We need a robot that drives itself round medium-voltage switch rooms and does the work we now send two people in arc suits to do. It presses buttons (about 8 N), turns knobs and 10 mm square keys (up to 7 N m) anywhere from 700 to 2000 mm above the floor, and racks breaker trucks in and out. A truck has a 16 mm square shaft, 655 mm up, that takes 200 N m. A shutter in front of it has to be pushed aside with 300 N. Allow 30 mm each way for where the robot ends up standing. It should also spot hot joints, partial discharge and leaking SF6.

Aisles are 1.4 m wide and the robot works facing the panels, then moves along the row. Parked up for driving, keep it within 1250 mm long, 750 wide and 1900 high, and under 200 kg. It should do 1 m/s, cross 10 mm door sills on otherwise level floors, and run five hours at an average 300 W. Chargers on site are 48 V. People walk these rooms, so it must stop for them, and one person must be able to push it away with a flat battery.

We'll build about 100 a year and want the build cost near €45,000. We're an ordinary machine builder: CNC milling and turning, sheet metal, welding, paint, 3D printing and a good assembly floor. Nearby suppliers do castings, forgings, mouldings, extrusions, formed plastics, gears, springs and circuit boards.

# The design

**What the switch room asks for**

Three jobs set the design: 200 N m on a low shaft, light work over 1.3 m of height, and movement along a 1.4 m aisle. At 165 kg each wheel carries 165 × 9.81 / 4 = 405 N. Cranking tries to roll the robot over: 200 N m / 1619 N moves the load 124 mm sideways, so the wheels must stand well outside that.

**Standing and moving in a narrow aisle**

1. *Four driven, steered wheels.* Two driven wheels and castors are cheaper, but turning on the spot sweeps the folded arm's outermost tool through a circle of about 1.35 m, which leaves some 23 mm a side. With ±90° steering the robot simply rolls along the row. Track is 424 mm, so the half-track of 212 mm covers the 124 mm above.
2. *200 mm solid tyres.* A 10 mm sill needs about 0.484 × 405 = 196 N per climbing wheel. Each wheel motor gives 30 N m peak, or 300 N at the tyre. At 580°/s the speed is 1.01 m/s.
3. *Steering axis through the tyre's middle.* Driving forces then don't steer the wheel. The steering motors give 14 N m rated and 20 peak.
4. *Welded steel frame.* A 4.76 mm plate lies 286 mm above the floor. A 300 N push there makes 86 N m per corner, so 25.4 mm square tubes run beside each steering motor and between the posts. A casting would need a large pattern for 100 a year.

**Two strengths of hand**

5. *A separate cranking module.* The arm could do everything only if its wrist gave 200 N m; a wrist sized for the tool head peaks at 28. So a 750 W servo with a 120:1 right-angle gearbox sits low at the front, rated 200 N m and 300 peak. Its 15.875 mm square bar of 42CrMo4 sees 200,000 / (0.208 × 15.875³) = 240 MPa in its plain length; the cross hole for the socket's pin isn't in that sum.
6. *Three slides carry the crank:* 150 mm forward, ±40 sideways and ±40 up. Their Tr8 × 2 lead screws lock themselves, so they need no brakes. Each gives 300 N rated and 450 peak.
7. *A sprung hook leads the socket.* It moves the shutter aside, then slides back while the socket goes home. Straight below the socket, its finger would leave the shutter over 12.5 mm of it. So the hook's arm leans by 39° and the finger stands 16 mm to the side, which holds the shutter's edge 18.5 mm from the socket's middle, clear of its 15 mm radius while the hook is straight. But 300 N at the tip bends it by about 7 mm (sleeve 4.2, rod 2.4, finger 0.5), twice that clearance, so it must be made stiffer or the finger set further out. The 11 mm rod sees 300 N × 137 mm / 131 mm³ = 314 MPa at the sleeve's mouth, so rod and sleeve are tempered 42CrMo4.

**Reaching 700 to 2000 mm and still passing the door**

8. *Six-axis arm on a 300 mm lift.* The arm's links are 425 and 392 mm. A fixed post at the upper height would put the parked tool head at 1665 + 300 = 1965 mm, over the limit. At 2000 mm the lift widens the wrist's horizontal reach from about 365 to 694 mm.
9. *Ball screw, two size 20 rails, four blocks.* The 1.27 N m servo gives about 2π × 1.27 × 0.9 / 0.005 = 1436 N, against less than 400 N for the moving mass. With the arm stretched forward about 190 N m tips the carriage; over blocks 140 mm apart that is some 680 N per block.
10. *Our own arm joints, in two sizes.* A ready-made arm would, I expect, take about half the cost aim. Three large and three small joints let the housings, cans and caps run at 300 a year. Strain wave reducers of 100:1 keep the centre hollow for leads.

| Joint | Needs, with 1 kg push (estimate, to be tested) | Rated | Peak |
|---|---|---|---|
| Shoulder | 119 N m | 67 | 150 |
| Elbow | 57 | 67 | 150 |
| Wrists | 17 | 24 | 28 |

11. *Links joined by pins.* In a large joint, five 5 mm pins on a 43 mm radius carry 150 / (5 × 0.043) = 698 N each at the peak. Radial screws keep the link from being drawn or bent off.
12. *Four tools on one cross.* A tool changer would add a rack and a risk of dropped tools. A socket key, a knob fork and a slotted cup each have an 8 N m motor; the fourth tool is a sprung push rod. They splay 45° outward, with a camera between them and a force sensor behind.

**Eyes, ears and people**

13. The pan and tilt head carries visible and thermal cameras and two discharge sensors. Worm drives hold it without power. SF6 is heavy, so its sensor's nozzle goes through the base plate.
14. A lidar and five range sensors, two on each flank and one at the rear, stop the wheels, and at work also arm, lift and cranking module. Without the rear one, nobody behind the working robot would be seen. Their fans open 150°, since 120° would leave a gap about 235 mm across at each rear corner, room enough for a person's legs. When the robot backs, the rear sensor stops it 100 mm short, as the sensor's face lies only 3 mm inside the rear bumper's nose. The stop button and the pressure-sensitive bumpers cut all motor supply. A small separate pack lifts the wheel brakes so that the robot can be pushed.

**How each family is made at 100 a year**

- Frame: laser-cut plate and sawn tube, welded and painted as one.
- Decks, lift plates and slide tables: laser-cut aluminium, with accurate holes drilled in jigs or on the mill. Most brackets are bent sheet.
- Lift spine: an extrusion, with rail seats and screw floor milled in one setting so that they are parallel.
- Large covers: 3 mm vacuum-formed ABS. Injection tools this big don't pay at 100 a year. Forming asks for draft, and the skirt's ridge and crease force it into two bonded halves.
- Joint housings, elbow and tool cross: sand-cast A356, milled at the seats. Housings and elbow need one core each; the cross draws without.
- Joint caps and sensor pods: injection moulded, at 300 and 500 a year, with draft and even walls.
- Camera head covers, hatch, cradle and hood: printed ABS.
- Hubs, joint flanges, rotor shafts and collars: turned, with seats that must run true cut in one chucking where possible.

**Bought**

Motors, reducers, bearings, rails, screws, battery, drives, computers, safety relay, sensors, tablet and panel fittings.

**Leads through things that turn**

- A 48 V 40 Ah battery hangs in a tray under the plate and slides out at the rear.
- Energy chains feed the lift and the module's feed slide.
- The arm's leads run inside the post and through every joint. Keyed plugs part them at each joint, and a slack turn takes up the twist.
- A slip ring serves the camera head.

**Order of assembly**

1. Weld the frame and bolt on the four wheel units.
2. Fit electronics, skirt and decks.
3. Build the module on the front deck and the lift on the rear one.
4. Close the column and fit the camera head.
5. Build the arm from the foot out to the elbow joint. Build the forearm, wrists and tool head on the bench and join them on, plugging the leads at each joint.
6. Fit the shells, battery and bumpers.

For service, the hatch gives the switches and fuse, the battery comes out through its own door, and each joint's board lies under its cap.

**Check against the brief**

- Size parked: met. About 1123 long to the hook's finger, 645 wide to the push rod's tip, and 1665 high to the socket key, against 1250, 750 and 1900.
- Mass under 200 kg: met at 165 kg. A piece-by-piece estimate comes nearer 179, so the first one gets weighed.
- 200 N m on the 16 mm square: met by the drive at its rating; 300 peak. For the bar it isn't shown until its pin hole is worked out.
- 300 N at the shutter: the force is met for the short push, with the side slide's peak of 450 N; its rated 300 N leaves nothing for friction. Holding the shutter clear of the socket is missed until the hook is changed as in point 7.
- ±30 mm standing error: met for the socket, with ±40 across and up. The same sideways travel moves the shutter, and at the worst place only 10 mm is left for that: missed, since it doesn't even uncover the 16 mm shaft. The finger's pushing side would then start 18.5 - 10 = 8.5 mm past the shaft's middle, and so meet the shutter's face instead of its edge. Before release the side slide must grow to at least 64 mm on the side where the push begins: 30 for the standing error, and 15 + 18.5 = 33.5 to bring the shutter's edge from one side of the socket past the other, with the hook's bending on top. Feed table and cover must then be altered to clear each other. The shutter's full stroke is still to be measured before the slide can be sized, and the module will swing out further. The model still has the ±40 mm slide.
- Knobs and keys, 7 N m: met at the tool, with 8. The wrists must hold it too: 17 + 7 = 24 N m is just their rating, so their worst pose is to be worked out. Buttons, 8 N: met within the 1 kg push allowance.
- 700 to 2000 mm: the links are long enough (wrist 586 mm out at 700, 694 at 2000); clearance to the module in low poses is to be tested.
- 1 m/s: met ahead, at 1.01 on new tyres; 1.2 mm of wear uses that up, so the wheel motors need a higher top speed; sideways the safety fields hold it to 0.3 m/s. 10 mm sills: met on peak torque.
- 1.4 m aisle: met facing the panels, with 1400 - 1123 = 277 mm to spare. The turn to face them leaves 23 mm a side, inside the safety fields, so a place for it must be agreed with the buyer.
- Five hours: met; 1920 Wh / 300 W = 6.4 h when new. Five hours take 78% of that, so a battery aged below it must be replaced.
- 48 V chargers: met, through two sprung contacts at the front, if the chargers' end voltage suits the battery, which is to be asked.
- Stopping for people: to be tested. I estimate 390 mm from full speed, inside a 550 mm field. Missed while the robot stands and works: its sensors then stop arm, lift and cranking module, but how far out they must look, short of the panels, is to be worked out from the stopping times, and the model has no such depth yet. Passers-by will interrupt the work. At each rear corner a spot about 140 mm across stays unseen, and one of about the same size at each front corner, where the sides of the lidar's window end its view. Each has room for a leg, so sensors must be moved or added there before release.
- Pushing with a flat battery: the brake release frees the wheels; the force needed to turn four 30:1 gearboxes backward is to be tested.
- Hot joints, discharge and SF6: sensors fitted; sensitivity to be tested.
- €45,000: not costed; quotes and working hours have yet to be added up. Formed covers, shared joints and self-locking screws serve it.

Weak spots that stay open:
- Stretched level, the shoulder exceeds its rated torque, though not its peak. The controller must keep that pose short; how short is to be worked out from the motor's heat and the reducer's life.
- The wheels have no suspension, so the robot suits level floors only; how level, before a wheel lifts, is to be worked out.
- The wrist reducer's bore and spigot must be agreed with its supplier.
- Lift and crank share a 25 A fuse. They never run together, yet 28 A can flow for seconds, which the fuse must bear by its time curve, still to be checked.

design.py (build123d, millimetres) builds the pieces and their assembly, and ends with product, the parts list, where each made piece names the folder of its shop programs. Its other words: bodies: what moves as one, the first standing still; joins: how the copies of a body hold; joints: a tree, each at 0 in the pose drawn; stops: copies that meet at the end of a range; couples: gears, screws, belts and cables; rolls: how it runs on the floor; springs: their two ends; cables: drawn only; order: each copy with the way it comes from, and how far; show: about six seconds of the product at work; along: threaded on before the wire is fixed; yearly: how many are made in a year; spec: the ratings, loads, sizes and flows of such a product; drives: what moves each axis; tools: tool points with their payload. Part 1 of 7:

FILE: design.py
"""Switchgear room operation robot: four steered wheels, a lift, a six-axis arm with a tool head, a cranking module and a pan and tilt camera."""

import math
from contextlib import contextmanager
from functools import cache
from types import SimpleNamespace as Sizes

from build123d import *


# Stock and fits
STEEL, THIN, MEDIUM, PLATE, THICK, HEAVY, SLAB = 4.76, 6.35, 7.94, 9.53, 12.7, 15.88, 19.05  # plate thicknesses
SHEET, STRIP = 2.28, 3.04  # sheet thicknesses
WALL, DRAFT, SEAM = 3, 1.25, 0.6  # formed covers: wall, least draft, gap between two
LEAD = 0.5  # lead-in chamfer
SLIP, BOND, PRESS, JOURNAL = 0.05, 0.2, 0.02, 0.01  # play of a pilot and of a bonded tube; grip of a housing (N7) and of a journal (k5)
CLEAR = {2: 2.4, 2.5: 2.9, 3: 3.4, 4: 4.5, 5: 5.5, 6: 6.6, 8: 9}
PITCH = {2: 0.4, 2.5: 0.45, 3: 0.5, 4: 0.7, 5: 0.8, 6: 1, 8: 1.25, 12: 1.75, 15: 1, 22: 1.5}
CLIP_GROOVES = {20: (19, 1.3), 25: (23.9, 1.3), 30: (28.6, 1.6), 40: (37.5, 1.85)}  # DIN 471: root and width
BLOCK_W, BLOCK_T, BLOCK_L = 25.4, 15.875, 55  # bar bonded inside the covers
SKIRT_BLOCK, MODULE_BLOCK, PANEL_BLOCK = (28, 18), (40, 31), (19, 11)  # length, and wall to screw
SLIM_BLOCK_T, SHELL_BOSS = 9.525, (12.7, 3.175, 18)  # a thinner bar; the tube on which a shell's block stands, clear of the skirt

# Wheels and steering
TRACK, WHEELBASE = 424, 536
TYRE_D, TYRE_W, TREAD_BLOCKS, RIM_D, RIM_W, RIM_SEAT, RIM_WEB = 200, 64, 30, 150, 60, 20, 6
HUB_PCD, HUB_PILOT, AXLE_D = 60, 28, 25 + JOURNAL
LEG_X, LEG_T, LEG_TOP, LEG_NECK, LEG_WING, LEG_BOLT = -67, 30, 112, 34, 73, 21
SERVO, SERVO_PCD, SERVO_PILOT, SERVO_SHAFT, SERVO_KEY = 60, 70, 50, 14, (5, 9.3)  # 60 mm servo flange
WHEEL_MOTOR_L, STEERING_MOTOR_L, GLAND_L, GLAND_AT = 110, 120, 24, 14  # a wheel motor's gland stands so far from its end
CLIP_Y, CLIP_AXIS = 9, (-11.5, 4.5)  # the clip of a wheel's cable, on the steering arm
KINGPIN_PCD, KINGPIN_SEAT, KINGPIN_L = 46, 24, 58
HUB_KEYWAY, KINGPIN_KEYWAY, SHAFT_ROOM = 33, 28, 20.5  # lengths of the keyed bores, and the bore behind them
WHEEL_BEARING, STEER_BEARING = (25, 47, 12), (25, 52, 20.6)  # 6005 and 3205

# Frame, battery and decks
FRAME_Z, FRAME_W, FRAME_REAR, FRAME_FRONT = 286, 261.5, -452, 448
FLOOR_Z = FRAME_Z + STEEL
TUBE, TUBE_WALL, TUBE_R, POST_X, POST_L, RISER, FLAT_BAR = 25.4, 3.175, 4, 160, 235, 31.75, 19.05
PORTALS = (-333, -130, 130, 385)
OUTRIGGER_X, OUTRIGGER_GAP = 240, 66  # tubes lie on the plate from post to post, and out on both sides of each steering motor
DECK_Z = FLOOR_Z + POST_L + PLATE
LOW_DECK_Z = DECK_Z - RISER - PLATE
DECK_END, DECK_BOLT, RISER_BOLT, FOOT_BOLT = 13, 90, 170, 45
BATTERY, BATTERY_Y, BATTERY_Z = (190, 715, 100), -425, 180
TRAY_X, TRAY_LIP, TRAY_Y = 97, 124, (-430, 300)
TRAY_BOLTS = [(x, y) for x in (-113, 113) for y in (-355, -7, 270)]
LOCK_BOLTS = [(-60, -408), (60, -408)]
BUMPER_L, BUMPER_BAR, BUMPER_Z, BUMPER_Y, BUMPER_X = 500, (9.525, 25.4), 160, (-438, 439), 156
EDGE_H, EDGE_FOOT, EDGE_POINT, EDGE_WALL = 26, 12, 46, 4  # its rounded nose stands 18 proud of the skirt's ridge
CHARGING_PADS, EDGE_LEAD_X = (-26, 26), -115
SERVICE_Y, SERVICE_Z, MAGNET_X = -400, 452, 85
LIDAR_Y, LIDAR_RISE = 388, 62
FANS, FAN_HOLES = [(-188, 0), (188, 0)], 71.5
BOARD_AT, BOARD_SIZE, BOARD_HOLES, BOARD_T = (0, -256), (90, 140), (80, 130), 1.6
WHEEL_LEADS = [(x, y * WHEELBASE / 2) for x in (-135.5, 135.5) for y in (-1, 1)]
BUMPER_LEADS = [(136, -372), (-118, 363), (118, 363)]
LEAD_HOLE = 18
GROMMETS = {  # hole and wall
    "Grommet": (LEAD_HOLE, STEEL), "Post grommet": (LEAD_HOLE, THIN), "Deck grommet": (LEAD_HOLE, PLATE), "Trunk grommet": (50, PLATE + HEAVY),
    "Console grommet": (4.5, SHEET), "Cross grommet": (8.5, 6)}
STUDS = {"steady": (-23, -58), "switched": (0, -58), "return": (23, -58)}  # M5, on the power board
WAYS = {  # its outlets: x, y and the fuse's amperes
    "converters": (-37, -30, 7.5), "rear left": (-37, -4, 10), "front left": (-37, 22, 10), "arm": (-37, 48, 15),
    "lift and crank": (37, -30, 25), "rear right": (37, -4, 10), "front right": (37, 22, 10), "steppers": (37, 48, 5)}
FUSE_PEGS = [(math.copysign(18.5, x), y + 3.5) for x, y, _ in WAYS.values()]
CASES = {  # bought electronics: length, width, height, and (x, y, turn) of each
    "Servo drive": ((116, 36, 90), [(x, y, 90) for x in (-207, 207) for y in (-130, 130)] + [(-74, 112, 0)]),
    "Stepper drive": ((116, 36, 70), [(74, 112, 0)]),
    "Arm controller": ((230, 150, 80), [(0, -92, 0)]),
    "Computer": ((190, 120, 65), [(0, 198, 0)]),
    "Converter 24 V": ((96, 80, 38), [(-70, 45, 0)]),
    "Converter 12 V": ((96, 80, 30), [(70, 45, 0)]),
    "Contactor": ((50, 44, 58), [(-86, -292, 0), (-86, -236, 0)]),
    "Safety relay": ((90, 68, 105), [(88, -262, 90)]),
    "Brake release": ((80, 56, 80), [(-158, -384, 0)]),
    "Radio switch": ((90, 56, 30), [(-72, 312, 0)]),
    "Gas sensor": ((90, 56, 45), [(72, 320, 0)]),
    "Breaker": ((50, 36, 60), [(-198, 372, 90), (198, 372, 90)]),
}
GAS_NOZZLE = 14  # it reaches through the base plate, where the heavy gas collects

# Base covers
SHELL_W, SHELL_REAR, SHELL_FRONT, SEAM_X, END_POLES = 266, 460, 455, 159, (0, 90, 146)
REAR_BELT, SUNK_BELT, FRONT_BELT = (6, 408, 18), (0, 290, 8), (0, 385, 8)  # the belt line: how far out, z, height of the cove under it
REAR_SHOULDER, SIDE_SHOULDER, LOW_SHOULDER, REAR_RIM, SIDE_RIM, RIDGE = (27, 511), (6, 511), (0, 431), 66, 40, 11  # shoulder and rim: how far in, z
STATIONS = [  # poles of the plan's right half: x, y, belt line, hollow above it, shoulder, rim, the skirt's ridge
    *((x, -SHELL_REAR, REAR_BELT, 0, REAR_SHOULDER, (REAR_RIM, DECK_Z), RIDGE) for x in END_POLES),
    (205, -446, (6, 406, 17), 4, (22, 511), (62, DECK_Z), RIDGE),
    (245, -419, (6, 403, 15), 7, (14, 511), (52, DECK_Z), 3),
    (SHELL_W, -378, (5, 401, 12), 3, SIDE_SHOULDER, (SIDE_RIM, DECK_Z), 0),
    (SHELL_W, -322, (5, 400, 10), 0, SIDE_SHOULDER, (SIDE_RIM, DECK_Z), 0),
    (SHELL_W, -170, (6, 395, 9), 0, SIDE_SHOULDER, (SIDE_RIM, DECK_Z), 0),
    (SHELL_W, -60, (6, 364, 10), 0, (5, 504), (SIDE_RIM, DECK_Z), 0),
    (SHELL_W, 20, (4, 324, 9), 0, (2, 458), (SIDE_RIM, DECK_Z), 0),
    (SHELL_W, 100, SUNK_BELT, 0, LOW_SHOULDER, (SIDE_RIM, 500), 0),
    *((SHELL_W, y, belt, 0, LOW_SHOULDER, (SIDE_RIM, LOW_DECK_Z), 0) for y, belt in ((180, SUNK_BELT), (349, FRONT_BELT), (391, FRONT_BELT))),
    *((x, y, FRONT_BELT, 0, (lean, LOW_SHOULDER[1]), (SIDE_RIM, LOW_DECK_Z), 0) for x, y, lean in ((245, 425, 3), (205, 449, 7), *((x, SHELL_FRONT, 9) for x in END_POLES[::-1]))),
]
SHELL_Z, BELT_EASE, SHOULDER_EASE = (262, DECK_Z + 15), 2, 5  # the untrimmed skin's foot and crown; how far its creases are rounded off
STEP_LINE = [(10, DECK_Z, 120), (130, LOW_DECK_Z, 60), (500, LOW_DECK_Z)]
STAYS, STAY_X, STAY_W, STAY_FLAP = {"Rear stay": (-285, SIDE_SHOULDER, DECK_Z), "Front stay": (320, LOW_SHOULDER, LOW_DECK_Z)}, 207, 36, 22  # they hold a side shell's top to the decks
SKIRT_Z, SKIRT_END_Z, SKIRT_TOP = 140, 176, 307
SKIRT_CREASE, SKIRT_LEAN, SKIRT_TUCK, SKIRT_PROW = (2.5, 238), 2.5, 7, 1.5  # how far out, and z; degrees above and below; its ends have draft and meet in a prow
RIDGE_Z, STRAP = (170, 195, 211), (24, 14)  # foot, crest and root of the ridge; the strap behind the skirt's joints
ARCH = (165, 88, 218)  # half width at the foot and at the crown, top
DOOR_X, DOOR_TOP, DOOR_R = 99, 284, 9.5
HATCH_X, HATCH_Z, HATCH_SWING = 103, (413, 503), 120  # it swings up until its face meets the opening's top corners
HINGE_DROP, HINGE_L, HINGE_PIN = 18, 12, 4  # the pivot below the hatch's top edge, its blocks and pins
LIDAR_WINDOW = (95, 388, 422)
SENSORS_Y, SENSOR_Z, SENSOR_BOLT = (-276, 262), 342, 28
SENSOR, SENSOR_SEAT = (120, 32, 22), 3  # a range sensor, and its seat in the pod
POD_PLINTH, POD_STEP, POD_BROW, POD_WALL = (-73, 73, -29, 34, 12), 15, 6, 2.5  # the sensor pod's plinth: outline, height, rounding and wall
POD_FILLET, POD_LAND = 1.2, 1.5  # its inside corners; the upright land at its foot, where it is gated
SIDE_BLOCKS, END_BLOCK_X, SKIRT_BLOCK_Y, SKIRT_BLOCK_X = (-335, -220, 215, 325), 88, 140, 55
AERIALS = [(-145, -262), (145, -262)]

# Column and lift
COLUMN_X, COLUMN_REAR, COLUMN_TOP, COLUMN_EDGE, COLUMN_DRAFT, SHELF_Z = 80, -372, 1250, 20, 1.5, (1026, 1103)
COLUMN_SIDE = [(COLUMN_REAR, 500), (10, 500), (10, SHELF_Z[0], 8), (168, SHELF_Z[0], 26), (168, 1089, 26), (60, SHELF_Z[1], 200), (-100, SHELF_Z[1], 20), (-154, 1233, 34), (-197, COLUMN_TOP, 50), (COLUMN_REAR, COLUMN_TOP, 25)]
SUNK_PANEL = [(600, -1, -345, -335), (620, 6, -345, -300), (672, 6, -195, -150), (707, 6, -176, -136), (976, 6, -228, -188), (1024, 6, -257, -216), (1075, 6, -345, -280), (1120, -1, -345, -335)]  # z, depth, y of the slope's foot and brow
NOSE_X, NOSE_FRONT, NOSE_Z, NOSE_R = 53, 126, 780, 50  # the covers close round the lift's post
PANEL_COLLAR = 29.5  # of a 22 mm fitting, IEC 60947-5-1
STOP_Z, LAMP_Z, CRADLE_POSTS, CONSOLE_Y = 986, 896, (752, 800), -361.5
CLINCH_HOLE, SPACER_H = 6.4, 5
CONSOLE_BOLTS = [(x, z) for x in (-44, 44) for z in (775, 1000)]
TABLET, TABLET_AT, TABLET_LEAN, TABLET_PLAY = (238, 160, 8), (-411, 770), 15, 0.45
SPINE_X, SPINE_Y, SPINE_WEB, SPINE_Z = 60, (-310, -230), 10, (DECK_Z + HEAVY, 1228)
SPINE_BOLTS = [(x * s, y) for x, y in ((47, -239), (50, -300)) for s in (-1, 1)]
GUSSET_SPINE, GUSSET_FOOT = [(-300, 600), (-300, 670), (-239, 670)], (-318, -205, -150)
LIFT_RAIL = Sizes(width=20, height=17.5, top=30, gap=4.6, car=(77.5, 44), holes=(36, 32), car_bolt=5, car_depth=6, bolt=5, sink=8.5, pitch=60)  # size 20
RAIL_X, RAIL_Z, RAIL_L, CARS_Z, STROKE = 45, 960, 530, (740, 880), 300
SCREW_Y, SCREW_Z, NUT_Z, NUT_T, NUT_PCD, LIFT_MOTOR_Z, LIFT_BOLT = -266, 740, 760, 25, 47, 640, 13
BUFFER_Y, BUFFER_H, LIFT_BLOCK_T, LIFT_MOTOR_L = -222, 20, 20, 140
SCREW_END = NUT_Z + NUT_T + STROKE + BUFFER_H
FIXED_BEARING, END_BEARING = (15, 35, 15.9), (15, 32, 9)  # 3202 and 6002
END_SEAT, END_FLOAT = END_BEARING[1] + 0.02, 1  # the end bearing slides in an H7 bore, and has so much room above it
LIMIT_Y, LIMIT_PAST = SCREW_Y - 14, 1  # the limit switches look past the nut's flange, and meet the bracket's edge so far beyond the stroke
CARRIAGE_X, CARRIAGE_Y = RAIL_X + LIFT_RAIL.car[1] / 2, SPINE_Y[1] + LIFT_RAIL.top
COVER_PADS, PAD_H = [(-239, 750), (-239, 930)], 10  # y and z of the buffers on the spine's flanks that keep the covers off the carriage
BOX_W, BOOM_Z, BOX_FRONT, FIN_Y, FIN_TOP = 50.8, (660, 795), 2, -80, 1102  # the welded box from carriage to post; its fin fills the shelf's opening at every height
FLANGE_X, FLANGE_BOLTS, FLANGE_DOWELS = 56, [(x, z) for x in (-45, 45) for z in (740, 810, 880)], [(-45, 845), (45, 775)]
RAIL_LIP, FLOOR_PAD = 3, 24  # the spine's milled shoulders and floor
CHAIN_D, CHAIN_R, CHAIN_AXIS, CHAIN_HEIGHT = 18, 38, 16.5, 34  # energy chains: size, bend, an end's axis over its seat and over its bracket's foot
LIFT_CHAIN, WEB_LEAD = ((-34, DECK_Z + CHAIN_HEIGHT), (-34 - 2 * CHAIN_R, 730)), (-72, 682)  # y and z of the fixed and the moving end, and of the cables' hole
ARM_Y, ARM_Z, POST_D, POST_WALL, POST_Z = 72, 1180, 95.25, 6.35, (788, 1134)
FOOT_D, FOOT_PCD, FOOT_BORE = 132, 111, 60
FOOT_DOWEL = [(FOOT_PCD / 2, 0)]
COLUMN_BLOCK_Y, TOP_BOLTS = -95, [(-45, -215), (45, -215)]
SHELF_CAMERA, SHELF_CAMERA_Y, SHELF_CAMERA_BOLT = (90, 25, 25), 205, 22.5  # it watches the crank's work
SHELF_EARS, SHELF_TONGUE = (48, 143, 6), (30, 3)  # its bracket: half width, front and thickness of the ears; half width and thickness of the tongue
SHELF_BLOCK = (38, 134)
POST_LEAD_Z, HEAD_LEAD_Z, TABLET_LEAD_Z, CONSOLE_LEAD_Y, SHELF_LEAD_Y = 825, 1165, CRADLE_POSTS[1] - 8.5, -358, 152  # cable holes

SHOULDER_RISE, UPPER_ARM, FOREARM, ELBOW_SIDE, TOOL_REACH = 89.2, 425, 392.25, 46.5, 82.3
POSE = Sizes(base=-1, shoulder=-36, elbow=157, wrist=-121)
RIM_SLOPE, BRIGHT_RING, BAND_STRETCH, STANDOFF = 15, 3, 0.021, 12
STAR_T, STAR_CATCH, WAVE_H, SHIM_T, BRAKE_PIN, BRAKE_GAP, BRAKE_STROKE = 1.9, 15, 1.2, 1, 3, 0.6, 3.8  # STAR_CATCH: degrees from a tooth to the pin that holds it
REGISTER = 0.02  # play of the spigot between motor can and reducer (H6/g5)
CAN_PCD, CAN_BOLT, CAN_BOLT_L, CAN_SINK, CAN_BOSS = 60, 2.5, 8, (4.9, 3.5), 35.5  # a wrist's motor can: its screws, their counterbores, and its bearing's boss
GEAR_RECESS = 44  # in both ends of a wrist's reducer
TRUNK_PLUG, TRUNK_SOCKET, PLUG_GRIP, TRUNK_BOLTS = (4.6, 15, 15), (6.2, 16.6, 11), 9, [(-10, -4), (-10, 4)]  # thickness, width and length; what stands out of the socket
MOTOR_RING, OUTPUT_RING, TUBE_COLLAR, PILOT_H, DOWEL_SEAT = 2, 6, 3, 2, 0.4  # heights, and the share of a link's dowel that is pressed in
PIN_RELIEF = 0.05  # off the free end of a stepped or diamond pin, so that all pins of a pattern go in
BIG = Sizes(
    name="Large", r=58, wall=4.5, end=63, out=74.85, branch=61, rim=42, top=68, edge=8, cap_pcd=103, cap_bolt=3, spigot=96, spigot_l=14, spigot_bore=76, radial=4, radial_l=12, band=2.5, screws=6, arm_tube=(88.9, 3.175),
    dowel=(5, 12), dowel_turns=(0, 60, 120, 240, 300), register=80, plug_x=46, slack=24, slack_end=2, arch=60.5,
    gear_bore=24, out_boss=0, rib_play=1.5, nest=0, can_thread=5, ring_seat=21, tube_collar=30,
    mouth=104, floor=6, gear=(-50, -30), gear_screws=12, gear_pcd=94, gear_bolt=4, gear_bolt_l=30, out_d=76, out_screws=12, out_pcd=62, out_bolt=5, out_bolt_l=14, flange=4, rib=10, input=(30, 24, 14),
    stator=70, stack=(-19, -1), winding=5, air=51, rotor=40, can=78, bearing=(30, 42, 7), hub=29.4, washer=39, wave_t=0.6, shim=42, clip=(1.5, 3.5), rings=(40, 34), star=52, posts=66, board=86, board_bore=24, tube=(22, 18))
SMALL = Sizes(
    name="Small", r=38, wall=3.5, end=40, out=50.5, branch=44.15, rim=30, top=55, edge=7, cap_pcd=63, cap_bolt=2.5, spigot=60, spigot_l=12, spigot_bore=48, radial=3, radial_l=8, band=1.6, screws=4, arm_tube=(76.2, 2.4),
    dowel=(3, 8), dowel_turns=(0, 90, 270), register=50, plug_x=30.2, slack=15, slack_end=8, arch=50,
    gear_d=62, gear_bore=12, out_boss=2, rib_play=SLIP, nest=5.5, can_thread=5.5, ring_seat=11, tube_collar=17,
    mouth=68, floor=4, gear=(-32, -8), gear_screws=10, gear_pcd=56, gear_bolt=3, gear_bolt_l=30, out_d=38, out_screws=8, out_pcd=27, out_bolt=5, out_bolt_l=12, flange=6.5, rib=5.5, input=(19, 15, 10),
    stator=50, stack=(-1, 13), winding=4, air=35, rotor=26, can=52.8, bearing=(20, 32, 7), hub=19.4, washer=26, wave_t=0.3, shim=28, clip=(1.2, 2.6), rings=(30, 22), star=35, posts=46, board=53, board_bore=15, tube=(11.6, 9))
for size in (BIG, SMALL):
    size.floor_z = size.spigot_l + size.floor - size.out  # the back of the output flange
    size.face = size.floor_z + size.out_boss  # the reducer's output face
    size.out_thread = size.out_bolt_l - size.floor - size.out_boss + 1
    size.rib_z = size.gear[1] + size.flange
    size.shield = size.stack[1] + size.winding + 1.5  # underside of the motor can's end wall
    size.bearing_z = size.shield + 1 - size.nest  # a wrist's rotor bearing lies inside the end winding
    size.can_top = size.bearing_z + 9
    size.star_z = size.can_top + 1
    size.shim_z = size.star_z + STAR_T + WAVE_H
    size.ring_z = size.can_top + 7.5
    size.board_z = size.can_top + STANDOFF
    size.tube_top = size.board_z + 10
    size.dowel_at = [polar((size.spigot + size.spigot_bore) / 4, turn) for turn in size.dowel_turns]
    size.dowel_free = (1 - DOWEL_SEAT) * size.dowel[1]
    size.radial_z = (size.out - size.end - 0.5 + BRIGHT_RING) / 2  # from the shoulder of a spigot
    size.radial_r = size.r - size.band - 0.3 - size.radial
ELBOW_L, ELBOW_D, PLUG_L, COLLAR_T = 60, 88, 20, 7
CAP_WALL, CAP_PROUD, CAP_DRAFT, CAP_SEAT, CAP_LIP = 2.5, 0.4, 1, 4.5, (0.8, 4)

# Tool head; z runs forward from the ISO 9409-1-50-4-M6 flange
TOOL_PCD, TOOL_PILOT, FORCE_L, NECK_L, NECK_PCD = 50, 31.5, 35, 38, 46
CROSS_R, CROSS_W, CROSS_H, CROSS_SEAT, SPLAY = 108, 64, 85, (86.5, 63), 45
CROSS_WALL, CROSS_DRAFT, CROSS_PORT, CROSS_BOLTS = 3.5, 1.2, 81, [(r, t) for r in (61, 102) for t in (-26, 26)]
PLATE_INSET, KEY_ARM_HOLES, CROSS_BOSS = 1.2, (44, 52), 3.7
BARRELS = {"Tool barrel": (49, 60), "Key barrel": (46, 38)}  # diameter and length
SPINDLES = {"fork": ("Tool barrel", "Fork body"), "cup": ("Tool barrel", "Knob cup"), "key": ("Key barrel", "Socket key")}
BARREL_PCD, TOOL_MOTOR, TOOL_MOTOR_L, TOOL_MOTOR_PCD, TOOL_SHAFT = 56, 42, 86, 35, 12
ROD_D, ROD_BORE, ROD_L, ROD_TRAVEL, SLEEVE_L, PISTON_Z = 7.938, 8.03, 206, 10, 68, 42
TOOL_SCREW, PORT_D, ROD_PIN = 12, 28, 7.5  # set screw from a tool's back face; plugged ports; pin from the piston's shoulder
KEY_SQUARE, KEY_SOCKET, KEY_CONE = 10.4, (119, 133), (17, 3.2)  # for a 10 square; the entry cone's mouth and depth
KEY_SHANK, KEY_NECK, KEY_BALL, KEY_BORE = (23, 78), (19, 111), 26, 86  # diameter and end of shank and neck; depth of its bore
CUP_GAP = (9, 70)  # its width and its floor
FORK_BODY, FORK_SLOT, FORK_BOLT = (40, 58, 36, 12), (13.2, 29), 23.5  # x, y, length and corners; width and floor of the slot for the fingers' foot, and its screws
FORK_WINDOW, FORK_STEM, FORK_JAWS = (24, 37), 5.2, (9, 62)  # width and end of the window between the fingers; gap and end of their jaws
PISTON_BORE, ROD_SEAT, ROD_SPRING = 10.2, 7.8, (9.6, 0.9)
HOOD, HOOD_BOLTS, WINDOW_PCD = (100, 172, 66), [(-36, 0), (36, 0)], 158

# Camera head
MAST_Y, MAST, MAST_R, HEAD_Z, TILT_AT = -281, 104, 20, 1376, (-4, 82)  # tilt axis: from the pan axis and the head's underside
HEAD_X, HEAD_Y, HEAD_H, HEAD_WALL, CHEEK_X = 56, (-119, 47), 125, 2.5, 42
POD, POD_X, POD_BACK, TILT_D, TILT_BORE, TILT_L = (74, 115, 82), 78, 60, 12.7, 6.7, 196
TILT_LEAD_X, TILT_LEAD_D = -16, 5.5  # where the cameras' cables enter the shaft
TILT_GROUND = TILT_D - 0.04  # it slides through its bearings, and is bonded in them
PAN_BORES = (9, 25)  # for the leads and the slip ring
PAN_BEARING, TILT_BEARING = (25, 37, 7), (12.7, 28.575, 7.94)  # 6805 and R8
WORM_BOLTS, SHELL_BOLTS, CHEEK_BOLTS = [(-16, -16), (16, 16)], [(x, y) for x in (-30, 30) for y in (-88, 26)], (-18, 18)

# Cranking module
MODULE_X, MODULE_Y, MODULE_Z, MODULE_R = 217, (75, 360), (505, 757), 42  # half width and top at the upright; the cover has draft toward its rear
MODULE_BEVEL, MODULE_TUCK, MODULE_BLEND = (40, 30, 25), (533, 32), 8  # the rear's chamfers in x, y and z; z and degrees of the tucked lower edge; the rounding of creases
HUMP_X, HUMP_Y, HUMP_Z, HUMP_R, HUMP_LEAN = (81, 201), 292, 776, 18, 14  # over the crank; its outer side runs into the flank
MODULE_CHIN = [(268, MODULE_Z[0]), (284, 537), (MODULE_Y[1], 605)]
MODULE_BLOCK_Y, PANEL_BLOCK_X, PANEL_BLOCK_Z, PANEL_Z = 143, (-130, 40), 680, 550
APRON, APRON_Z, APRON_POST, APRON_X, APRON_Y = (-160, 141, 277, 420, 12), LOW_DECK_Z + 2, 18, (-28, 84), (320, 365)  # the hood over the feed's motor, screw and rails, and its posts
CRANK_X, CRANK_Z, CRANK_PCD, CRANK_PILOT, CRANK_BEARING = 155, 655, 98, 80, (40, 68, 21)  # 63008 bearings
DRIVE_SPIGOT, CRANK_DOWELS = 7.5, [(0, -48), (0, 48)]  # its spigot ends 1.2 short of the housing's, and a dowel and a diamond pin pass its torque to the plate
BAR, BAR_Z, SOCKET_Z, SOCKET_D, SOCKET_TRAVEL = 15.875, (86, 250), (225, 287), 30, 15
SQUARE, SOCKET_SQUARE, SQUARE_HOLE, CRANK_KEYWAY, SOCKET_SPRING, SPRING_Z = 16.2, 16.4, 16.5, 50, (22, 1.8), 54
HOOK_D, HOOK_Z, HOOK_RISE, HOOK_BOSS, HOOK_FINGER, HOOK_TURN, FINGER = 11, (150, 305), 30.5, 16, 25.5, 39, (5, 40)  # it bears the slides' 450 N at the finger's tip, and passes 5 under the socket; its arm leans, so that the finger stands 16 to the side
HOOK_SLEEVE, HOOK_SLEEVE_L, HOOK_TRAVEL, HOOK_PIN, HOOK_SLOT, HOOK_SPRING = (15.875, 2.3), 200, 90, 156, 3.175, (10.4, 0.8)
SLIDE_RAIL = Sizes(width=15, height=10, top=16, gap=4, car=(42, 32), holes=(20, 25), car_bolt=3, car_depth=4, bolt=3, sink=4.5, pitch=40)  # miniature 15
SLIDE_H = SLIDE_RAIL.top + THICK
SLIDE_SCREW, SLIDE_AXIS, NEMA17 = -24, SLIDE_RAIL.top + THICK / 2, 31
NEMA17_DEPTH, MOTOR_SINK = 4.5, 3.3  # the motor's threads, which sunk M3 x 10 enter by 3.8
UPRIGHT_Y, UPRIGHT_BOLTS, BRACE_X = 269, (-92, -45, 12, 45, 88), 28
# A slide's x runs along its travel from the nut, its y across from the table's edge
FEED = Sizes(name="feed", at=Plane((-78, 176, LOW_DECK_Z), (0, -1, 0), (0, 0, 1)), travel=(-150, 0), rails=(18, 198), middle=-88, length=272, cars=(-52, 26), kind="Long")
SIDE = Sizes(name="side", at=Plane((30, 128, LOW_DECK_Z + SLIDE_H), (1, 0, 0), (0, 0, 1)), travel=(-40, 40), rails=(18, 104), middle=0, length=200, cars=(-38, 38), kind="Short")
RISE = Sizes(name="rise", at=Plane((-58, UPRIGHT_Y, 692), (0, 0, 1), (0, 1, 0)), travel=(-40, 40), rails=(36, 128), middle=-41, length=200, cars=(-72, -2), kind="Short")
FEED_CHAIN_X, FEED_CHAIN_Y, FEED_BEND, CARRIER_BOLTS = -137, (190, 125), 210, [(-72, 115), (-48, 115)]  # y of its fixed and its moving end, and of its bend
GUIDE_LIP, LIP_PLAY = (5, HEAVY - THICK), 0.14  # milled lips on both sides of the rise slide's rails and blocks take the crank's torque
TABLE_Z = LOW_DECK_Z + 2 * SLIDE_H
CRANK_Y = UPRIGHT_Y + SLIDE_H

UP = (Align.CENTER, Align.CENTER, Align.MIN)
DOWN = (Align.CENTER, Align.CENTER, Align.MAX)
CUT = Mode.SUBTRACT


# ---------------------------------------------------------------- sketches and features
def tan(degrees):
    return math.tan(math.radians(degrees))


def polar(r, degrees):
    return r * math.cos(math.radians(degrees)), r * math.sin(math.radians(degrees))


def circle(pcd, count, start=0):
    return [polar(pcd / 2, start + 360 * k / count) for k in range(count)]


def grid(a, b, at=(0, 0)):
    return [(at[0] + i * a / 2, at[1] + j * b / 2) for i in (-1, 1) for j in (-1, 1)]


def outline(corners, plane=Plane.XY):
    """A face through corners (u, v) or (u, v, size): a positive size rounds the corner, a negative one chamfers it."""
    spots, runs = [Vector(c[0], c[1]) for c in corners], []
    for k, corner in enumerate(corners):
        size, p = corner[2] if len(corner) > 2 else 0, spots[k]
        a, b = (spots[k - 1] - p).normalized(), (spots[(k + 1) % len(spots)] - p).normalized()
        half = math.acos(max(-1, min(1, a.dot(b)))) / 2
        back = size / math.tan(half) if size > 0 else -size
        runs.append((p + a * back, p + (a + b).normalized() * (size / math.sin(half) - size) if size > 0 else None, p + b * back))
    edges = []
    for (start, middle, end), after in zip(runs, runs[1:] + runs[:1]):
        if (end - start).length > 1e-6:
            edges.append(Edge.make_line(start, end) if middle is None else Edge.make_three_point_arc(start, middle, end))
        if (after[0] - end).length > 1e-6:
            edges.append(Edge.make_line(end, after[0]))
    face = Face(Wire(edges))
    return plane * (face if face.normal_at().Z > 0 else -face)


def inset(corners, by):
    """The corners of an anticlockwise outline, moved inward."""
    moved = []
    for k, corner in enumerate(corners):
        p, before, after = (Vector(*c[:2]) for c in (corner, corners[k - 1], corners[(k + 1) % len(corners)]))
        a, b = (p - before).normalized(), (after - p).normalized()
        q = p + Vector(-a.Y - b.Y, a.X + b.X) * (by / (1 + a.dot(b)))
        size = corner[2] if len(corner) > 2 else 0
        moved.append((q.X, q.Y, max(size - by * math.copysign(1, a.cross(b).Z), 0.5) if size > 0 else size))
    return moved


def oblong(u0, u1, v0, v1, r=0):
    return [(u0, v0, r), (u1, v0, r), (u1, v1, r), (u0, v1, r)]


def mirrored(half):
    """An outline from its right half, given from the bottom up."""
    return [*half, *((-c[0], *c[1:]) for c in reversed(half))]


def turned(*steps):
    """Half section about z through (diameter, z) or (diameter, z, corner)."""
    return outline([(s[0] / 2, *s[1:]) for s in steps], Plane.XZ)


def level(z):
    return Plane.XY.offset(z)


def under(z):
    """A face that looks down, with x kept; y is reversed on it."""
    return Plane((0, 0, z), (1, 0, 0), (0, 0, -1))


def across(y):
    """The (x, z) plane at y; it looks to the rear."""
    return Plane.XZ.offset(-y)


def radially(r, degrees, z):
    return Plane((*polar(r, degrees), z), (0, 0, 1), (*polar(1, degrees), 0))


def drill(plane, spots, d, depth):
    """Holes into the face that lies on the plane."""
    with Locations(*[plane.location * Pos(*spot) for spot in spots]):
        Cylinder(d / 2, depth, align=DOWN, mode=CUT)


def drill_up(z, spots, d, depth):
    drill(level(z + depth), spots, d, depth)


def sink(plane, spots, size, depth):
    """Clearance holes with countersinks for ISO 10642."""
    drill(plane, spots, CLEAR[size], depth)
    with Locations(*[plane.location * Pos(*spot) for spot in spots]):
        Cone(size / 2, 1.12 * size + 0.1, 0.62 * size + 0.1, align=DOWN, mode=CUT)


def disc(d, z0, z1, spots=((0, 0),), plane=Plane.XY, mode=Mode.ADD):
    with Locations(*[plane.location * Pos(*spot, z0) for spot in spots]):
        Cylinder(d / 2, z1 - z0, align=UP, mode=mode)


def slab(x0, x1, y0, y1, z0, z1, mode=Mode.ADD):
    with Locations((x0, y0, z0)):
        Box(x1 - x0, y1 - y0, z1 - z0, align=(Align.MIN,) * 3, mode=mode)


def hat(crown, brim, top, foot):
    """Middle line of a hat section, from its half widths and its two heights."""
    return [(-brim, foot), (-crown, foot), (-crown, top), (crown, top), (crown, foot), (brim, foot)]


def folded(line, t, plane, inside=1):
    """Section of bent sheet whose middle follows the line; the inside radius is in thicknesses."""
    ends = [(2 * line[0][0] - line[1][0], 2 * line[0][1] - line[1][1]), *line, (2 * line[-1][0] - line[-2][0], 2 * line[-1][1] - line[-2][1])]
    middle = [(*c, (inside + 0.5) * t if 1 < k < len(line) else 0) for k, c in enumerate(ends)]
    sides = [[inset(middle[k - 1:k + 2] + [(1e6, 2e6)], by)[1] for k in range(1, len(line) + 1)] for by in (t / 2, -t / 2)]
    return outline(sides[0] + sides[1][::-1], plane)


def ruled(faces):
    return Solid.make_loft([f.outer_wire() for f in faces], ruled=True)


def eased(corners):
    """A line through corners (u, v, ease) that leaves the straight so far from each, as the ends and control points of parabolas in turn."""
    points = []
    for (*a, before), (*b, after) in zip(corners, corners[1:]):
        way = (Vector(b) - Vector(a)).normalized()
        start, end = Vector(a) + way * before, Vector(b) - way * after
        points += [Vector(a), start, (start + end) / 2, end]
    return [(p.X, p.Y) for p in points[1:]]


def faired(poles):
    """A fair line from the first pole to the last, as parabolas that meet halfway between the others."""
    return [poles[0], *(p for a, b in zip(poles[1:-2], poles[2:-1]) for p in (a, (a + b) / 2)), *poles[-2:]]


def parabolas(points):
    return [Edge.make_bezier(*points[k:k + 3]) for k in range(0, len(points) - 1, 2)]


def hexagon(flats, plane):
    return outline(circle(flats / math.cos(math.pi / 6), 6), plane)


# ---------------------------------------------------------------- standard parts
HEADS = {2: (3.8, 1.5), 2.5: (4.5, 2), 3: (5.5, 2.5), 4: (7, 3), 5: (8.5, 4), 6: (10, 5), 8: (13, 6)}  # ISO 4762: head and key


@cache
def make_screw(kind, d, length):
    key, tip = HEADS[d][1], [(d, -length, -0.12 * d), (0, -length)]
    top, head = {
        "Cap": (d, [(0, d), (HEADS[d][0], d, -0.09 * d), (HEADS[d][0], 0), (d, 0)]),
        "Button": (0.55 * d, [(0, 0.55 * d), (d, 0.55 * d), (1.6 * d, 0.3 * d), (1.75 * d if d > 5 else 1.9 * d, 0.08 * d), (1.75 * d if d > 5 else 1.9 * d, 0), (d, 0)]),
        "Sunk": (0, [(0, 0), (2.24 * d, 0), (d, -0.62 * d)]),
    }[kind]
    with BuildPart() as screw:
        revolve(turned(*head, *tip), Axis.Z)
        extrude(hexagon(key if kind == "Cap" else 0.63 * d, level(top)), -0.4 * d, mode=CUT)
    return screw.part


@cache
def make_set_screw(d, length):
    with BuildPart() as screw:
        revolve(turned((0, 0), (d, 0), (d, -length, -0.12 * d), (0, -length)), Axis.Z)
        extrude(hexagon(d / 2, Plane.XY), -0.4 * length, mode=CUT)
    return screw.part


@cache
def make_tapping_screw(d, length):
    head, height = {2.9: (5.6, 2.2)}[d]
    with BuildPart() as screw:
        revolve(turned((0, height), (head, height, height - 1), (head, 0), (d, 0), (d, -length, -0.35 * d), (0, -length)), Axis.Z)
    return screw.part


@cache
def make_clinch_nut():
    with BuildPart() as nut:
        revolve(turned((5, -0.9), (CLINCH_HOLE, -0.9), (CLINCH_HOLE, 0), (8.7, 0), (8.7, 2), (5, 2)), Axis.Z)
    return nut.part


@cache
def make_ring(bore, d, height):
    """Washers, seals, bands and magnets."""
    with BuildPart() as ring:
        Cylinder(d / 2, height, align=UP)
        if bore:
            Hole(bore / 2)
    return ring.part


@cache
def make_race(size, outer):
    bore, d, width = size
    split = bore + 0.32 * (d - bore)
    return make_ring(split + 0.1, d, width) if outer else make_ring(bore, split, width)


@cache
def make_circlip(bore, d, t):
    with BuildPart() as clip:
        Cylinder(d / 2, t, align=UP)
        Hole(bore / 2)
        slab(0, d, -2, 2, 0, t, CUT)
    return clip.part


@cache
def make_o_ring(bore, cord):
    with BuildPart() as ring:
        Torus((bore + cord) / 2, cord / 2)
    return ring.part


@cache
def make_standoff():
    with BuildPart() as post:
        extrude(hexagon(5, Plane.XY), STANDOFF)
        disc(3, -4, 0)
        drill(level(STANDOFF), [(0, 0)], 3, 7)
    return post.part


def make_cable_bush():
    """It lines the tilt shaft's cable hole."""
    with BuildPart() as bush:
        revolve(turned((4.7, -3), (TILT_LEAD_D + 0.1, -3, -0.2), (TILT_LEAD_D + 0.1, 0), (8, 0), (8, 1), (4.7, 1, 0.4)), Axis.Z)
    return bush.part


@cache
def make_port_plug():
    """Six fingers snap behind the cross plate."""
    shank, end = PORT_D - 0.1, -THIN - 3.5
    with BuildPart() as plug:
        revolve(turned((0, 1.5), (31, 1.5, 1), (31, 0), (shank, 0), (shank, -THIN), (PORT_D + 1, -THIN - 0.1), (shank - 1, end), (shank - 2.7, end), (shank - 2.7, 0), (0, 0)), Axis.Z)
        with Locations((0, 0, -0.8)), PolarLocations(PORT_D / 2, 6):
            Box(6, 2.5, -end, align=DOWN, mode=CUT)
    return plug.part


@cache
def make_grommet(hole, t):
    """For a hole through the wall between z = 0 and t."""
    bore = 0.78 * hole if hole < 30 else hole - 7
    with BuildPart() as grommet:
        revolve(turned((bore, -2), (hole - 0.4, -2), (hole + 1.5, 0), (hole, 0), (hole, t), (hole + 3, t), (hole + 3, t + 2, 0.6), (bore, t + 2)), Axis.Z)
    return grommet.part


def rail_holes(rail, length):
    count = int((length - 14) // rail.pitch) + 1
    return [(k - (count - 1) / 2) * rail.pitch for k in range(count)]


def rail_section(rail, play):
    w, waist, h = rail.width / 2 + play, 0.37 * rail.width + play, rail.height
    return outline(mirrored([(w, -play), (w, 0.45 * h), (waist, 0.58 * h), (waist, 0.68 * h), (w, 0.8 * h), (w, h + play)]), Plane.YZ)


def make_rail(rail, length):
    with BuildPart() as bar:
        extrude(rail_section(rail, 0), length / 2, both=True)
        spots = [(u, 0) for u in rail_holes(rail, length)]
        drill(level(rail.height), spots, CLEAR[rail.bolt], rail.height)
        drill(level(rail.height), spots, HEADS[rail.bolt][0] + 0.8, rail.sink)
    return bar.part


def make_rail_carriage(rail):
    length, width = rail.car
    with BuildPart() as car:
        slab(-0.34 * length, 0.34 * length, -width / 2, width / 2, rail.gap, rail.top)
        slab(-length / 2, length / 2, 0.5 - width / 2, width / 2 - 0.5, rail.gap, rail.top - 1)
        extrude(rail_section(rail, 0.05), length, both=True, mode=CUT)
        drill(level(rail.top), grid(*rail.holes), rail.car_bolt, rail.car_depth)
    return car.part


def gland(plane):
    """A motor's M20 cable gland."""
    extrude(hexagon(22, plane), 5)
    disc(18, 5, GLAND_L, plane=plane)
    extrude(hexagon(22, plane.offset(9)), GLAND_L - 13)
    drill(plane.offset(GLAND_L), [(0, 0)], 12, 10)


@cache
def make_cable_clip():
    """Its screw stands on the axis, and the cable runs along y."""
    x, z = CLIP_AXIS
    with BuildPart() as clip:
        disc(2 * z, -6, 6, [CLIP_AXIS], Plane.XZ)
        extrude(outline([(x, -6), (6, -6, 4), (6, 6, 4), (x, 6)]), 2)
        drill(across(-6), [CLIP_AXIS], 6, 12)
        drill(level(2), [(0, 0)], CLEAR[5], 2)
    return clip.part


@cache
def make_servo(length, socket=False):
    """Case of a 60 mm servo or gear motor; its shaft points along z, and its cable's gland sideways or to the back."""
    with BuildPart() as case:
        extrude(outline(oblong(-SERVO / 2, SERVO / 2, -SERVO / 2, SERVO / 2, 2)), -length)
        drill(level(-8), grid(SERVO - 6, SERVO - 6), 17, length)
        drill(Plane.XY, circle(SERVO_PCD, 4, 45), CLEAR[5], 8)
        disc(SERVO_PILOT, 0, 3)
        drill(level(3), [(0, 0)], 40, 6)
        disc(30.1, -20, -6, mode=CUT)
        disc(SERVO_SHAFT + 0.1, -6, 0, mode=CUT)
        gland(Plane((-SERVO / 2, 0, GLAND_AT - length), (0, 0, 1), (-1, 0, 0)) if socket else under(-length))
    return case.part


@cache
def make_servo_shaft(keyed=True):
    with BuildPart() as shaft:
        revolve(turned((0, -19.95), (30, -19.95), (30, -6.05), (SERVO_SHAFT, -6.05), (SERVO_SHAFT, 30, -LEAD), (0, 30)), Axis.Z)
        if keyed:
            slab(0, SERVO_KEY[1] - 0.3, -SERVO_KEY[0] / 2, SERVO_KEY[0] / 2, 8, 28)
    return shaft.part


def case_bolts(name):
    return [(side * (CASES[name][0][0] / 2 + 6.5), 0) for side in (-1, 1)]


@cache
def make_case(name):
    """Bought electronics: a ribbed box on a flange, with its sockets on top."""
    length, width, height = CASES[name][0]
    with BuildPart() as case:
        extrude(outline(oblong(-length / 2, length / 2, -width / 2, width / 2, 3)), height)
        slab(-length / 2 - 12, length / 2 + 12, 4 - width / 2, width / 2 - 4, 0, 2)
        drill(level(2), case_bolts(name), CLEAR[4], 2)
        with Locations((0, 0, height)), GridLocations(1, width / 5, 1, 4):
            Box(0.4 * length, width / 12, 4, align=DOWN, mode=CUT)
        with Locations((0, 0, height)), GridLocations(0.7 * length, 1, 2, 1):
            Box(10, 0.6 * width, 6, align=UP)
        if name == "Gas sensor":
            disc(GAS_NOZZLE, -12, 0)
            drill_up(-12, [(0, 0)], 9, 12)
    return case.part


def make_battery():
    width, length, height = BATTERY
    with BuildPart() as pack:
        extrude(outline(oblong(-width / 2, width / 2, 0, height, 5), across(BATTERY_Y + length)), length)
        extrude(outline(oblong(-55, 55, BATTERY_Y - 20, BATTERY_Y + 5, 4), level(40)), 12)  # handle
        slab(-45, 45, BATTERY_Y - 13, BATTERY_Y, 40, 52, CUT)
        slab(-20, 20, BATTERY_Y - 8, BATTERY_Y, 64, 82)  # plug
        drill_up(0, LOCK_BOLTS, 5, 10)
    return pack.part


@cache
def make_fan():
    with BuildPart() as fan:
        extrude(outline(oblong(-40, 40, -40, 40, 4)), 25)
        revolve(turned((32, 3), (76, 3), (76, 25), (32, 25)), Axis.Z, mode=CUT)
        drill(level(3), circle(54, 6), 21, 3)
        with Locations((0, 0, 14)), PolarLocations(25, 7):
            Box(22, 18, 1.2, rotation=(35, 0, 0))
        drill(level(25), grid(FAN_HOLES, FAN_HOLES), CLEAR[4], 25)
    return fan.part


def make_lidar():
    with BuildPart() as lidar:
        revolve(turned((0, 0), (76, 0), (76, 34), (70, 36), (66, 68), (72, 69), (72, 76, 4), (0, 76)), Axis.Z)
        drill_up(0, [(0, -22), (0, 22)], 4, 8)
    return lidar.part


def make_panel_head(d, height, neck):
    """Head of a 22 mm panel fitting: its collar bears on z = 0 and its thread points down."""
    with BuildPart() as head:
        revolve(turned((0, height), (d, height, 2), (d, height - 11), (min(d - 4, 28), height - 13), (min(d - 4, 28), neck), (PANEL_COLLAR, neck), (PANEL_COLLAR, 0), (22, 0), (22, -12), (0, -12)), Axis.Z)
    return head.part


def make_lamp_bezel():
    with BuildPart() as bezel:
        revolve(turned((0, 19), (53, 19), (53, 6.5), (PANEL_COLLAR, 6.5), (PANEL_COLLAR, 0), (22, 0), (22, -12), (0, -12)), Axis.Z)
    return bezel.part


def make_lamp_lens():
    with BuildPart() as lens:
        revolve(turned((0, 19), (53, 19), (53, 25, 2), (0, 25)), Axis.Z)
    return lens.part

def make_contact_block():
    with BuildPart() as block:
        disc(30, -12, 0)
        slab(-15, 15, -20, 20, -38, -12)
        drill(Plane.XY, [(0, 0)], 22, 11)
    return block.part


@cache
def make_safety_edge():
    """The switching strip lies in its nose, and the hollow behind it is the overtravel."""
    half = EDGE_H / 2
    section = [(0, -half), (EDGE_FOOT, -half, 6), (EDGE_POINT, 0, 3), (EDGE_FOOT, half, 6), (0, half)]
    with BuildPart() as edge:
        extrude(outline(section, Plane.YZ), BUMPER_L / 2, both=True)
        extrude(outline(inset(section, EDGE_WALL), Plane.YZ), BUMPER_L / 2 - 3, both=True, mode=CUT)
    return edge.part


def make_charging_block():
    with BuildPart() as block:
        slab(-50, 50, -12, 0, -38, 12)
        slab(-50, 50, 0, 14, -38, -16)
        drill(across(-12), [(-30, 0), (30, 0)], CLEAR[5], 12)
        for x in CHARGING_PADS:
            add(Pos(x, 0) * make_charging_pad(), mode=CUT)
    return block.part


@cache
def make_charging_pad():
    with BuildPart() as pad:
        extrude(outline(oblong(-16, 16, -35, -19, 2), across(18)), 7)
        slab(-18, 18, 8, 11, -36.5, -17.5)  # its collar, inside the block
    return pad.part


@cache
def make_range_sensor():
    length, height, depth = SENSOR
    with BuildPart() as sensor:
        extrude(outline(oblong(-length / 2, length / 2, -height / 2, height / 2, 2), level(SENSOR_SEAT)), depth)
        chamfer(sensor.edges().group_by(Axis.Z)[0], 1)
        drill_up(SENSOR_SEAT, [(-SENSOR_BOLT, 0), (SENSOR_BOLT, 0)], 4, 7)
    return sensor.part


@cache
def make_aerial():
    with BuildPart() as aerial:
        revolve(turned((0, -9), (8, -9), (8, 0), (13, 0), (13, 27), (11, 28), (11, 36), (14, 38), (14, 48), (0, 48)), Axis.Z)
        slab(-2.5, 2.5, -8, -2, 28, 36, CUT)  # knuckle
        extrude(outline(oblong(-10, 10, 46, 161, 4), across(5)), 10)
    return aerial.part


def make_tablet():
    width, height, t = TABLET
    with BuildPart() as tablet:
        extrude(outline(oblong(-width / 2, width / 2, -height / 2, height / 2, 9)), t)
        fillet(tablet.edges().group_by(Axis.Z)[-1], 1.5)
        slab(11 - width / 2, width / 2 - 11, 14 - height / 2, height / 2 - 12, t - 1, t, CUT)
        extrude(outline(oblong(-7, 7, 4.5 - height / 2, 9.5 - height / 2, 2.4), level(t)), -1, mode=CUT)
        drill(level(t), [(-8, height / 2 - 6), (8, height / 2 - 6)], 3, 0.5)  # light sensor and camera
    return tablet.part


def make_tablet_glass():
    width, height, t = TABLET
    with BuildPart() as glass:
        slab(11 - width / 2, width / 2 - 11, 14 - height / 2, height / 2 - 12, t - 1, t)
    return glass.part


def make_tablet_key():
    with BuildPart() as key:
        extrude(outline(oblong(-7, 7, 4.5 - TABLET[1] / 2, 9.5 - TABLET[1] / 2, 2.4), level(TABLET[2])), -1)
    return key.part


@cache
def make_depth_camera(width):
    """It stands on z = 0 and looks along z."""
    with BuildPart() as camera:
        extrude(outline(oblong(-width / 2, width / 2, -13, 13, 3)), 28)
        drill(level(28), [(-0.36 * width, 0), (0, 0), (0.36 * width, 0)], 13, 1.5)
        drill_up(0, [(-22, 0), (22, 0)], 3, 6)
    return camera.part


def make_pod_camera(lens):
    """Its front face lies on z = 0."""
    with BuildPart() as camera:
        extrude(outline(oblong(-22, 22, -26, 26, 3)), -88)
        revolve(turned((0, 0), (lens, 0), (lens, 6, -1), (lens - 6, 6), (lens - 8, 4), (0, 4)), Axis.Z)
        drill(Plane.XY, [(-17, -21), (17, 21)], 3, 6)
    return camera.part


@cache
def make_discharge_sensor():
    """Its collar bears on z = 0, and it listens along z."""
    with BuildPart() as sensor:
        revolve(turned((0, -24), (12, -24, -LEAD), (12, 0), (16, 0), (16, 3, -1), (10, 3), (8, 1), (0, 1)), Axis.Z)
    return sensor.part


@cache
def make_discharge_sensor_nut():
    with BuildPart() as nut:
        extrude(hexagon(17, Plane.XY.rotated((0, 0, 30))), -4)
        Hole(6)
    return nut.part


def make_slip_ring():
    with BuildPart() as ring:
        revolve(turned((0, -40), (24.9, -40, -1), (24.9, 0), (8, 0), (8, 6), (0, 6)), Axis.Z)
    return ring.part


@cache
def make_dowel(d, length):
    with BuildPart() as dowel:
        revolve(turned((0, 0), (d, 0, -0.1 * d), (d, length, -0.1 * d), (0, length)), Axis.Z)
    return dowel.part


@cache
def make_stepped_pin(d, length, free):
    with BuildPart() as pin:
        revolve(turned((0, 0), (d - PIN_RELIEF, 0, -0.1 * d), (d - PIN_RELIEF, free), (d, free), (d, length, -0.1 * d), (0, length)), Axis.Z)
    return pin.part


def make_diamond_pin():
    """Its free half is relieved along y, so that it bears along x only."""
    with BuildPart() as pin:
        extrude(outline([(4.5, 0), (0, 2.7), (-4.5, 0), (0, -2.7)]), 12)
        slab(-4, 4, -4, 4, 12, 24)
        add(make_stepped_pin(6, 24, 12), mode=Mode.INTERSECT)
    return pin.part


# ---------------------------------------------------------------- wheel units; z is the axle, and points outboard
@cache
def make_tyre():
    with BuildPart() as tyre:
        revolve(turned((RIM_D + BOND, -RIM_W / 2), (RIM_D + 14, -TYRE_W / 2), (TYRE_D, -TYRE_W / 2, 9), (TYRE_D, TYRE_W / 2, 9), (RIM_D + 14, TYRE_W / 2), (RIM_D + BOND, RIM_W / 2)), Axis.Z)
        for z in (-15, 0, 15):
            revolve(turned((TYRE_D - 7, z - 1.5), (TYRE_D + 2, z - 1.5), (TYRE_D + 2, z + 1.5), (TYRE_D - 7, z + 1.5)), Axis.Z, mode=CUT)
        for z, length, start in ((-25, 20, 0), (0, 28, 180 / TREAD_BLOCKS), (25, 20, 0)):
            with Locations((0, 0, z)), PolarLocations(TYRE_D / 2, TREAD_BLOCKS, start):
                Box(6, 5, length, mode=CUT)
    return tyre.part


@cache
def make_rim():
    face, edge = RIM_SEAT + RIM_WEB, RIM_W / 2
    with BuildPart() as rim:
        revolve(turned((HUB_PILOT + SLIP, RIM_SEAT, -LEAD), (RIM_D - 9, RIM_SEAT, 2), (RIM_D - 9, -edge), (RIM_D, -edge, -1), (RIM_D, edge), (RIM_D - 10, edge), (RIM_D - 18, face), (HUB_PILOT + SLIP, face)), Axis.Z)
        drill(level(face), circle(HUB_PCD, 6), CLEAR[6], RIM_WEB)
        drill(level(face), circle(92, 6, 30), 7, RIM_WEB)
        with BuildSketch(level(face)):
            for k in range(6):
                SlotArc(Edge.make_circle(58, start_angle=60 * k - 19, end_angle=60 * k + 19), 5)
        extrude(amount=-RIM_WEB, mode=CUT)
    return rim.part


def clip_groove(d, z, way):
    """Steps of a shaft's DIN 471 groove that ends at z."""
    root, width = CLIP_GROOVES[round(d)]
    return [(d, z - way * width), (root, z - way * width), (root, z), (d, z)][::way]


@cache
def make_hub():
    end, seat = LEG_X - 1, LEG_X + 3
    shoulder = seat + 2 * WHEEL_BEARING[2]
    with BuildPart() as hub:
        revolve(turned((SERVO_SHAFT + 0.02, end, -LEAD), (AXLE_D, end, -LEAD), *clip_groove(AXLE_D, seat, 1), (AXLE_D, shoulder), (31, shoulder), (31, RIM_SEAT - 8, 2), (74, RIM_SEAT - 8, -LEAD), (74, RIM_SEAT, -LEAD),
                       (HUB_PILOT, RIM_SEAT), (HUB_PILOT, RIM_SEAT + RIM_WEB, -LEAD), (SHAFT_ROOM, RIM_SEAT + RIM_WEB), (SHAFT_ROOM, end + HUB_KEYWAY), (SERVO_SHAFT + 0.02, end + HUB_KEYWAY)), Axis.Z)
        slab(0, SERVO_KEY[1], -SERVO_KEY[0] / 2, SERVO_KEY[0] / 2, end, end + HUB_KEYWAY, CUT)
        drill(level(RIM_SEAT), circle(HUB_PCD, 6), 6, 8)
    return hub.part


@cache
def make_wheel_leg():
    """x runs along the robot and y up; the gear motor seats on z = 0."""
    seat, bore = 3 + 2 * WHEEL_BEARING[2], WHEEL_BEARING[1] - PRESS
    with BuildPart() as leg:
        extrude(outline(mirrored([(LEG_NECK, -55, 4), (LEG_NECK, -31, 9), (LEG_WING, -31, 3), (LEG_WING, 32, 6), (LEG_NECK, 78, 20), (LEG_NECK, LEG_TOP)])), LEG_T)
        revolve(turned((0, 0), (SERVO_PILOT + SLIP + 2 * LEAD, 0), (SERVO_PILOT + SLIP, LEAD), (SERVO_PILOT + SLIP, 3), (bore, 3), (bore, seat), (42, seat), (42, LEG_T), (0, LEG_T)), Axis.Z, mode=CUT)
        for pocket in (oblong(36, 66, -24, 26, 9), oblong(-66, -36, -24, 26, 9), oblong(-25, 25, 38, 80, 9)):
            extrude(outline(pocket, level(LEG_T)), -22, mode=CUT)
        drill_up(0, circle(SERVO_PCD, 4, 45), 5, 11)
        top = Plane((0, LEG_TOP, LEG_T / 2), (1, 0, 0), (0, 1, 0))
        drill(top, [(-LEG_BOLT, 0), (LEG_BOLT, 0)], 8, 17)
        drill(top, [(0, 0)], 6 - PRESS, 12)  # dowel
    return leg.part


CLIP_SEAT = Plane((LEG_X, CLIP_Y, HEAVY / 2), (0, 1, 0), (-1, 0, 0))


@cache
def make_steering_arm():
    x = LEG_X + LEG_T / 2
    with BuildPart() as arm:
        extrude(outline([(LEG_X, -LEG_NECK, 3), (LEG_NECK, -LEG_NECK, 30), (LEG_NECK, LEG_NECK, 30), (LEG_X, LEG_NECK, 3)]), HEAVY)
        top = level(HEAVY)
        drill(top, [(0, 0)], 24.5, HEAVY)
        drill(top, circle(KINGPIN_PCD, 4, 45), CLEAR[6], HEAVY)
        drill(top, [(x, -LEG_BOLT), (x, LEG_BOLT)], CLEAR[8], HEAVY)
        drill(top, [(x, 0)], 6 + PRESS, HEAVY)  # dowel
        drill(CLIP_SEAT, [(0, 0)], 5, 10)
    return arm.part


@cache
def make_kingpin():
    clip = KINGPIN_SEAT + STEER_BEARING[2]
    with BuildPart() as pin:
        revolve(turned((SHAFT_ROOM, -4), (24.4, -4, -LEAD), (24.4, 0), (60, 0, -LEAD), (60, 10, -LEAD), (35, 10), (35, KINGPIN_SEAT - 2, -1), (31, KINGPIN_SEAT - 2), (31, KINGPIN_SEAT), (AXLE_D, KINGPIN_SEAT), *clip_groove(AXLE_D, clip, -1),
                       (AXLE_D, KINGPIN_L, -LEAD), (SERVO_SHAFT + 0.02, KINGPIN_L, -LEAD), (SERVO_SHAFT + 0.02, KINGPIN_L - KINGPIN_KEYWAY), (SHAFT_ROOM, KINGPIN_L - KINGPIN_KEYWAY)), Axis.Z)
        slab(0, SERVO_KEY[1], -SERVO_KEY[0] / 2, SERVO_KEY[0] / 2, KINGPIN_L - KINGPIN_KEYWAY, KINGPIN_L, CUT)
        drill(level(10), circle(KINGPIN_PCD, 4, 45), 6, 10)
    return pin.part


@cache
def make_steering_housing():
    """z = 0 is the kingpin's flange."""
    top, d = FRAME_Z - TYRE_D / 2 - LEG_TOP - HEAVY, STEER_BEARING[1] - PRESS
    seat = KINGPIN_SEAT + STEER_BEARING[2]
    with BuildPart() as housing:
        revolve(turned((d, 12, -LEAD), (64, 12, -LEAD), (64, top - 12, 2), (82, top - 12, -LEAD), (82, top, -LEAD), (SERVO_PILOT, top), (SERVO_PILOT, top + 1.5, -LEAD), (44, top + 1.5), (44, seat), (d, seat),
                       (d, KINGPIN_SEAT), (55, KINGPIN_SEAT), (55, KINGPIN_SEAT - 2.15), (d, KINGPIN_SEAT - 2.15)), Axis.Z)
        drill(level(top), circle(SERVO_PCD, 4, 45), 5, 9)
    return housing.part


# ---------------------------------------------------------------- frame and decks
WHEELS = {"rear left": (-1, -1), "rear right": (1, -1), "front left": (-1, 1), "front right": (1, 1)}
LEAN = tan(DRAFT)
SKIRT_BLOCK_Z = FRAME_Z - BLOCK_T / 2
SKIRT_INSIDE = SKIRT_CREASE[0] - (SKIRT_BLOCK_Z - SKIRT_CREASE[1]) * tan(SKIRT_LEAN) - WALL
SKIRT_SEATS = [Pos(s * (SHELL_W + SKIRT_INSIDE), y, SKIRT_BLOCK_Z) * Rot(0, 0, -90 * s) for s in (-1, 1) for y in (-SKIRT_BLOCK_Y, SKIRT_BLOCK_Y)]  # on its wall, y outward
SKIRT_SEATS += [Pos(0, SHELL_FRONT + SKIRT_PROW + SKIRT_INSIDE, SKIRT_BLOCK_Z) * Rot(0, 0, -DRAFT * s) * Pos(s * SKIRT_BLOCK_X, 0) for s in (-1, 1)]
SKIRT_BOLTS = [tuple((seat * Pos(0, -SKIRT_BLOCK[1])).position)[:2] for seat in SKIRT_SEATS]
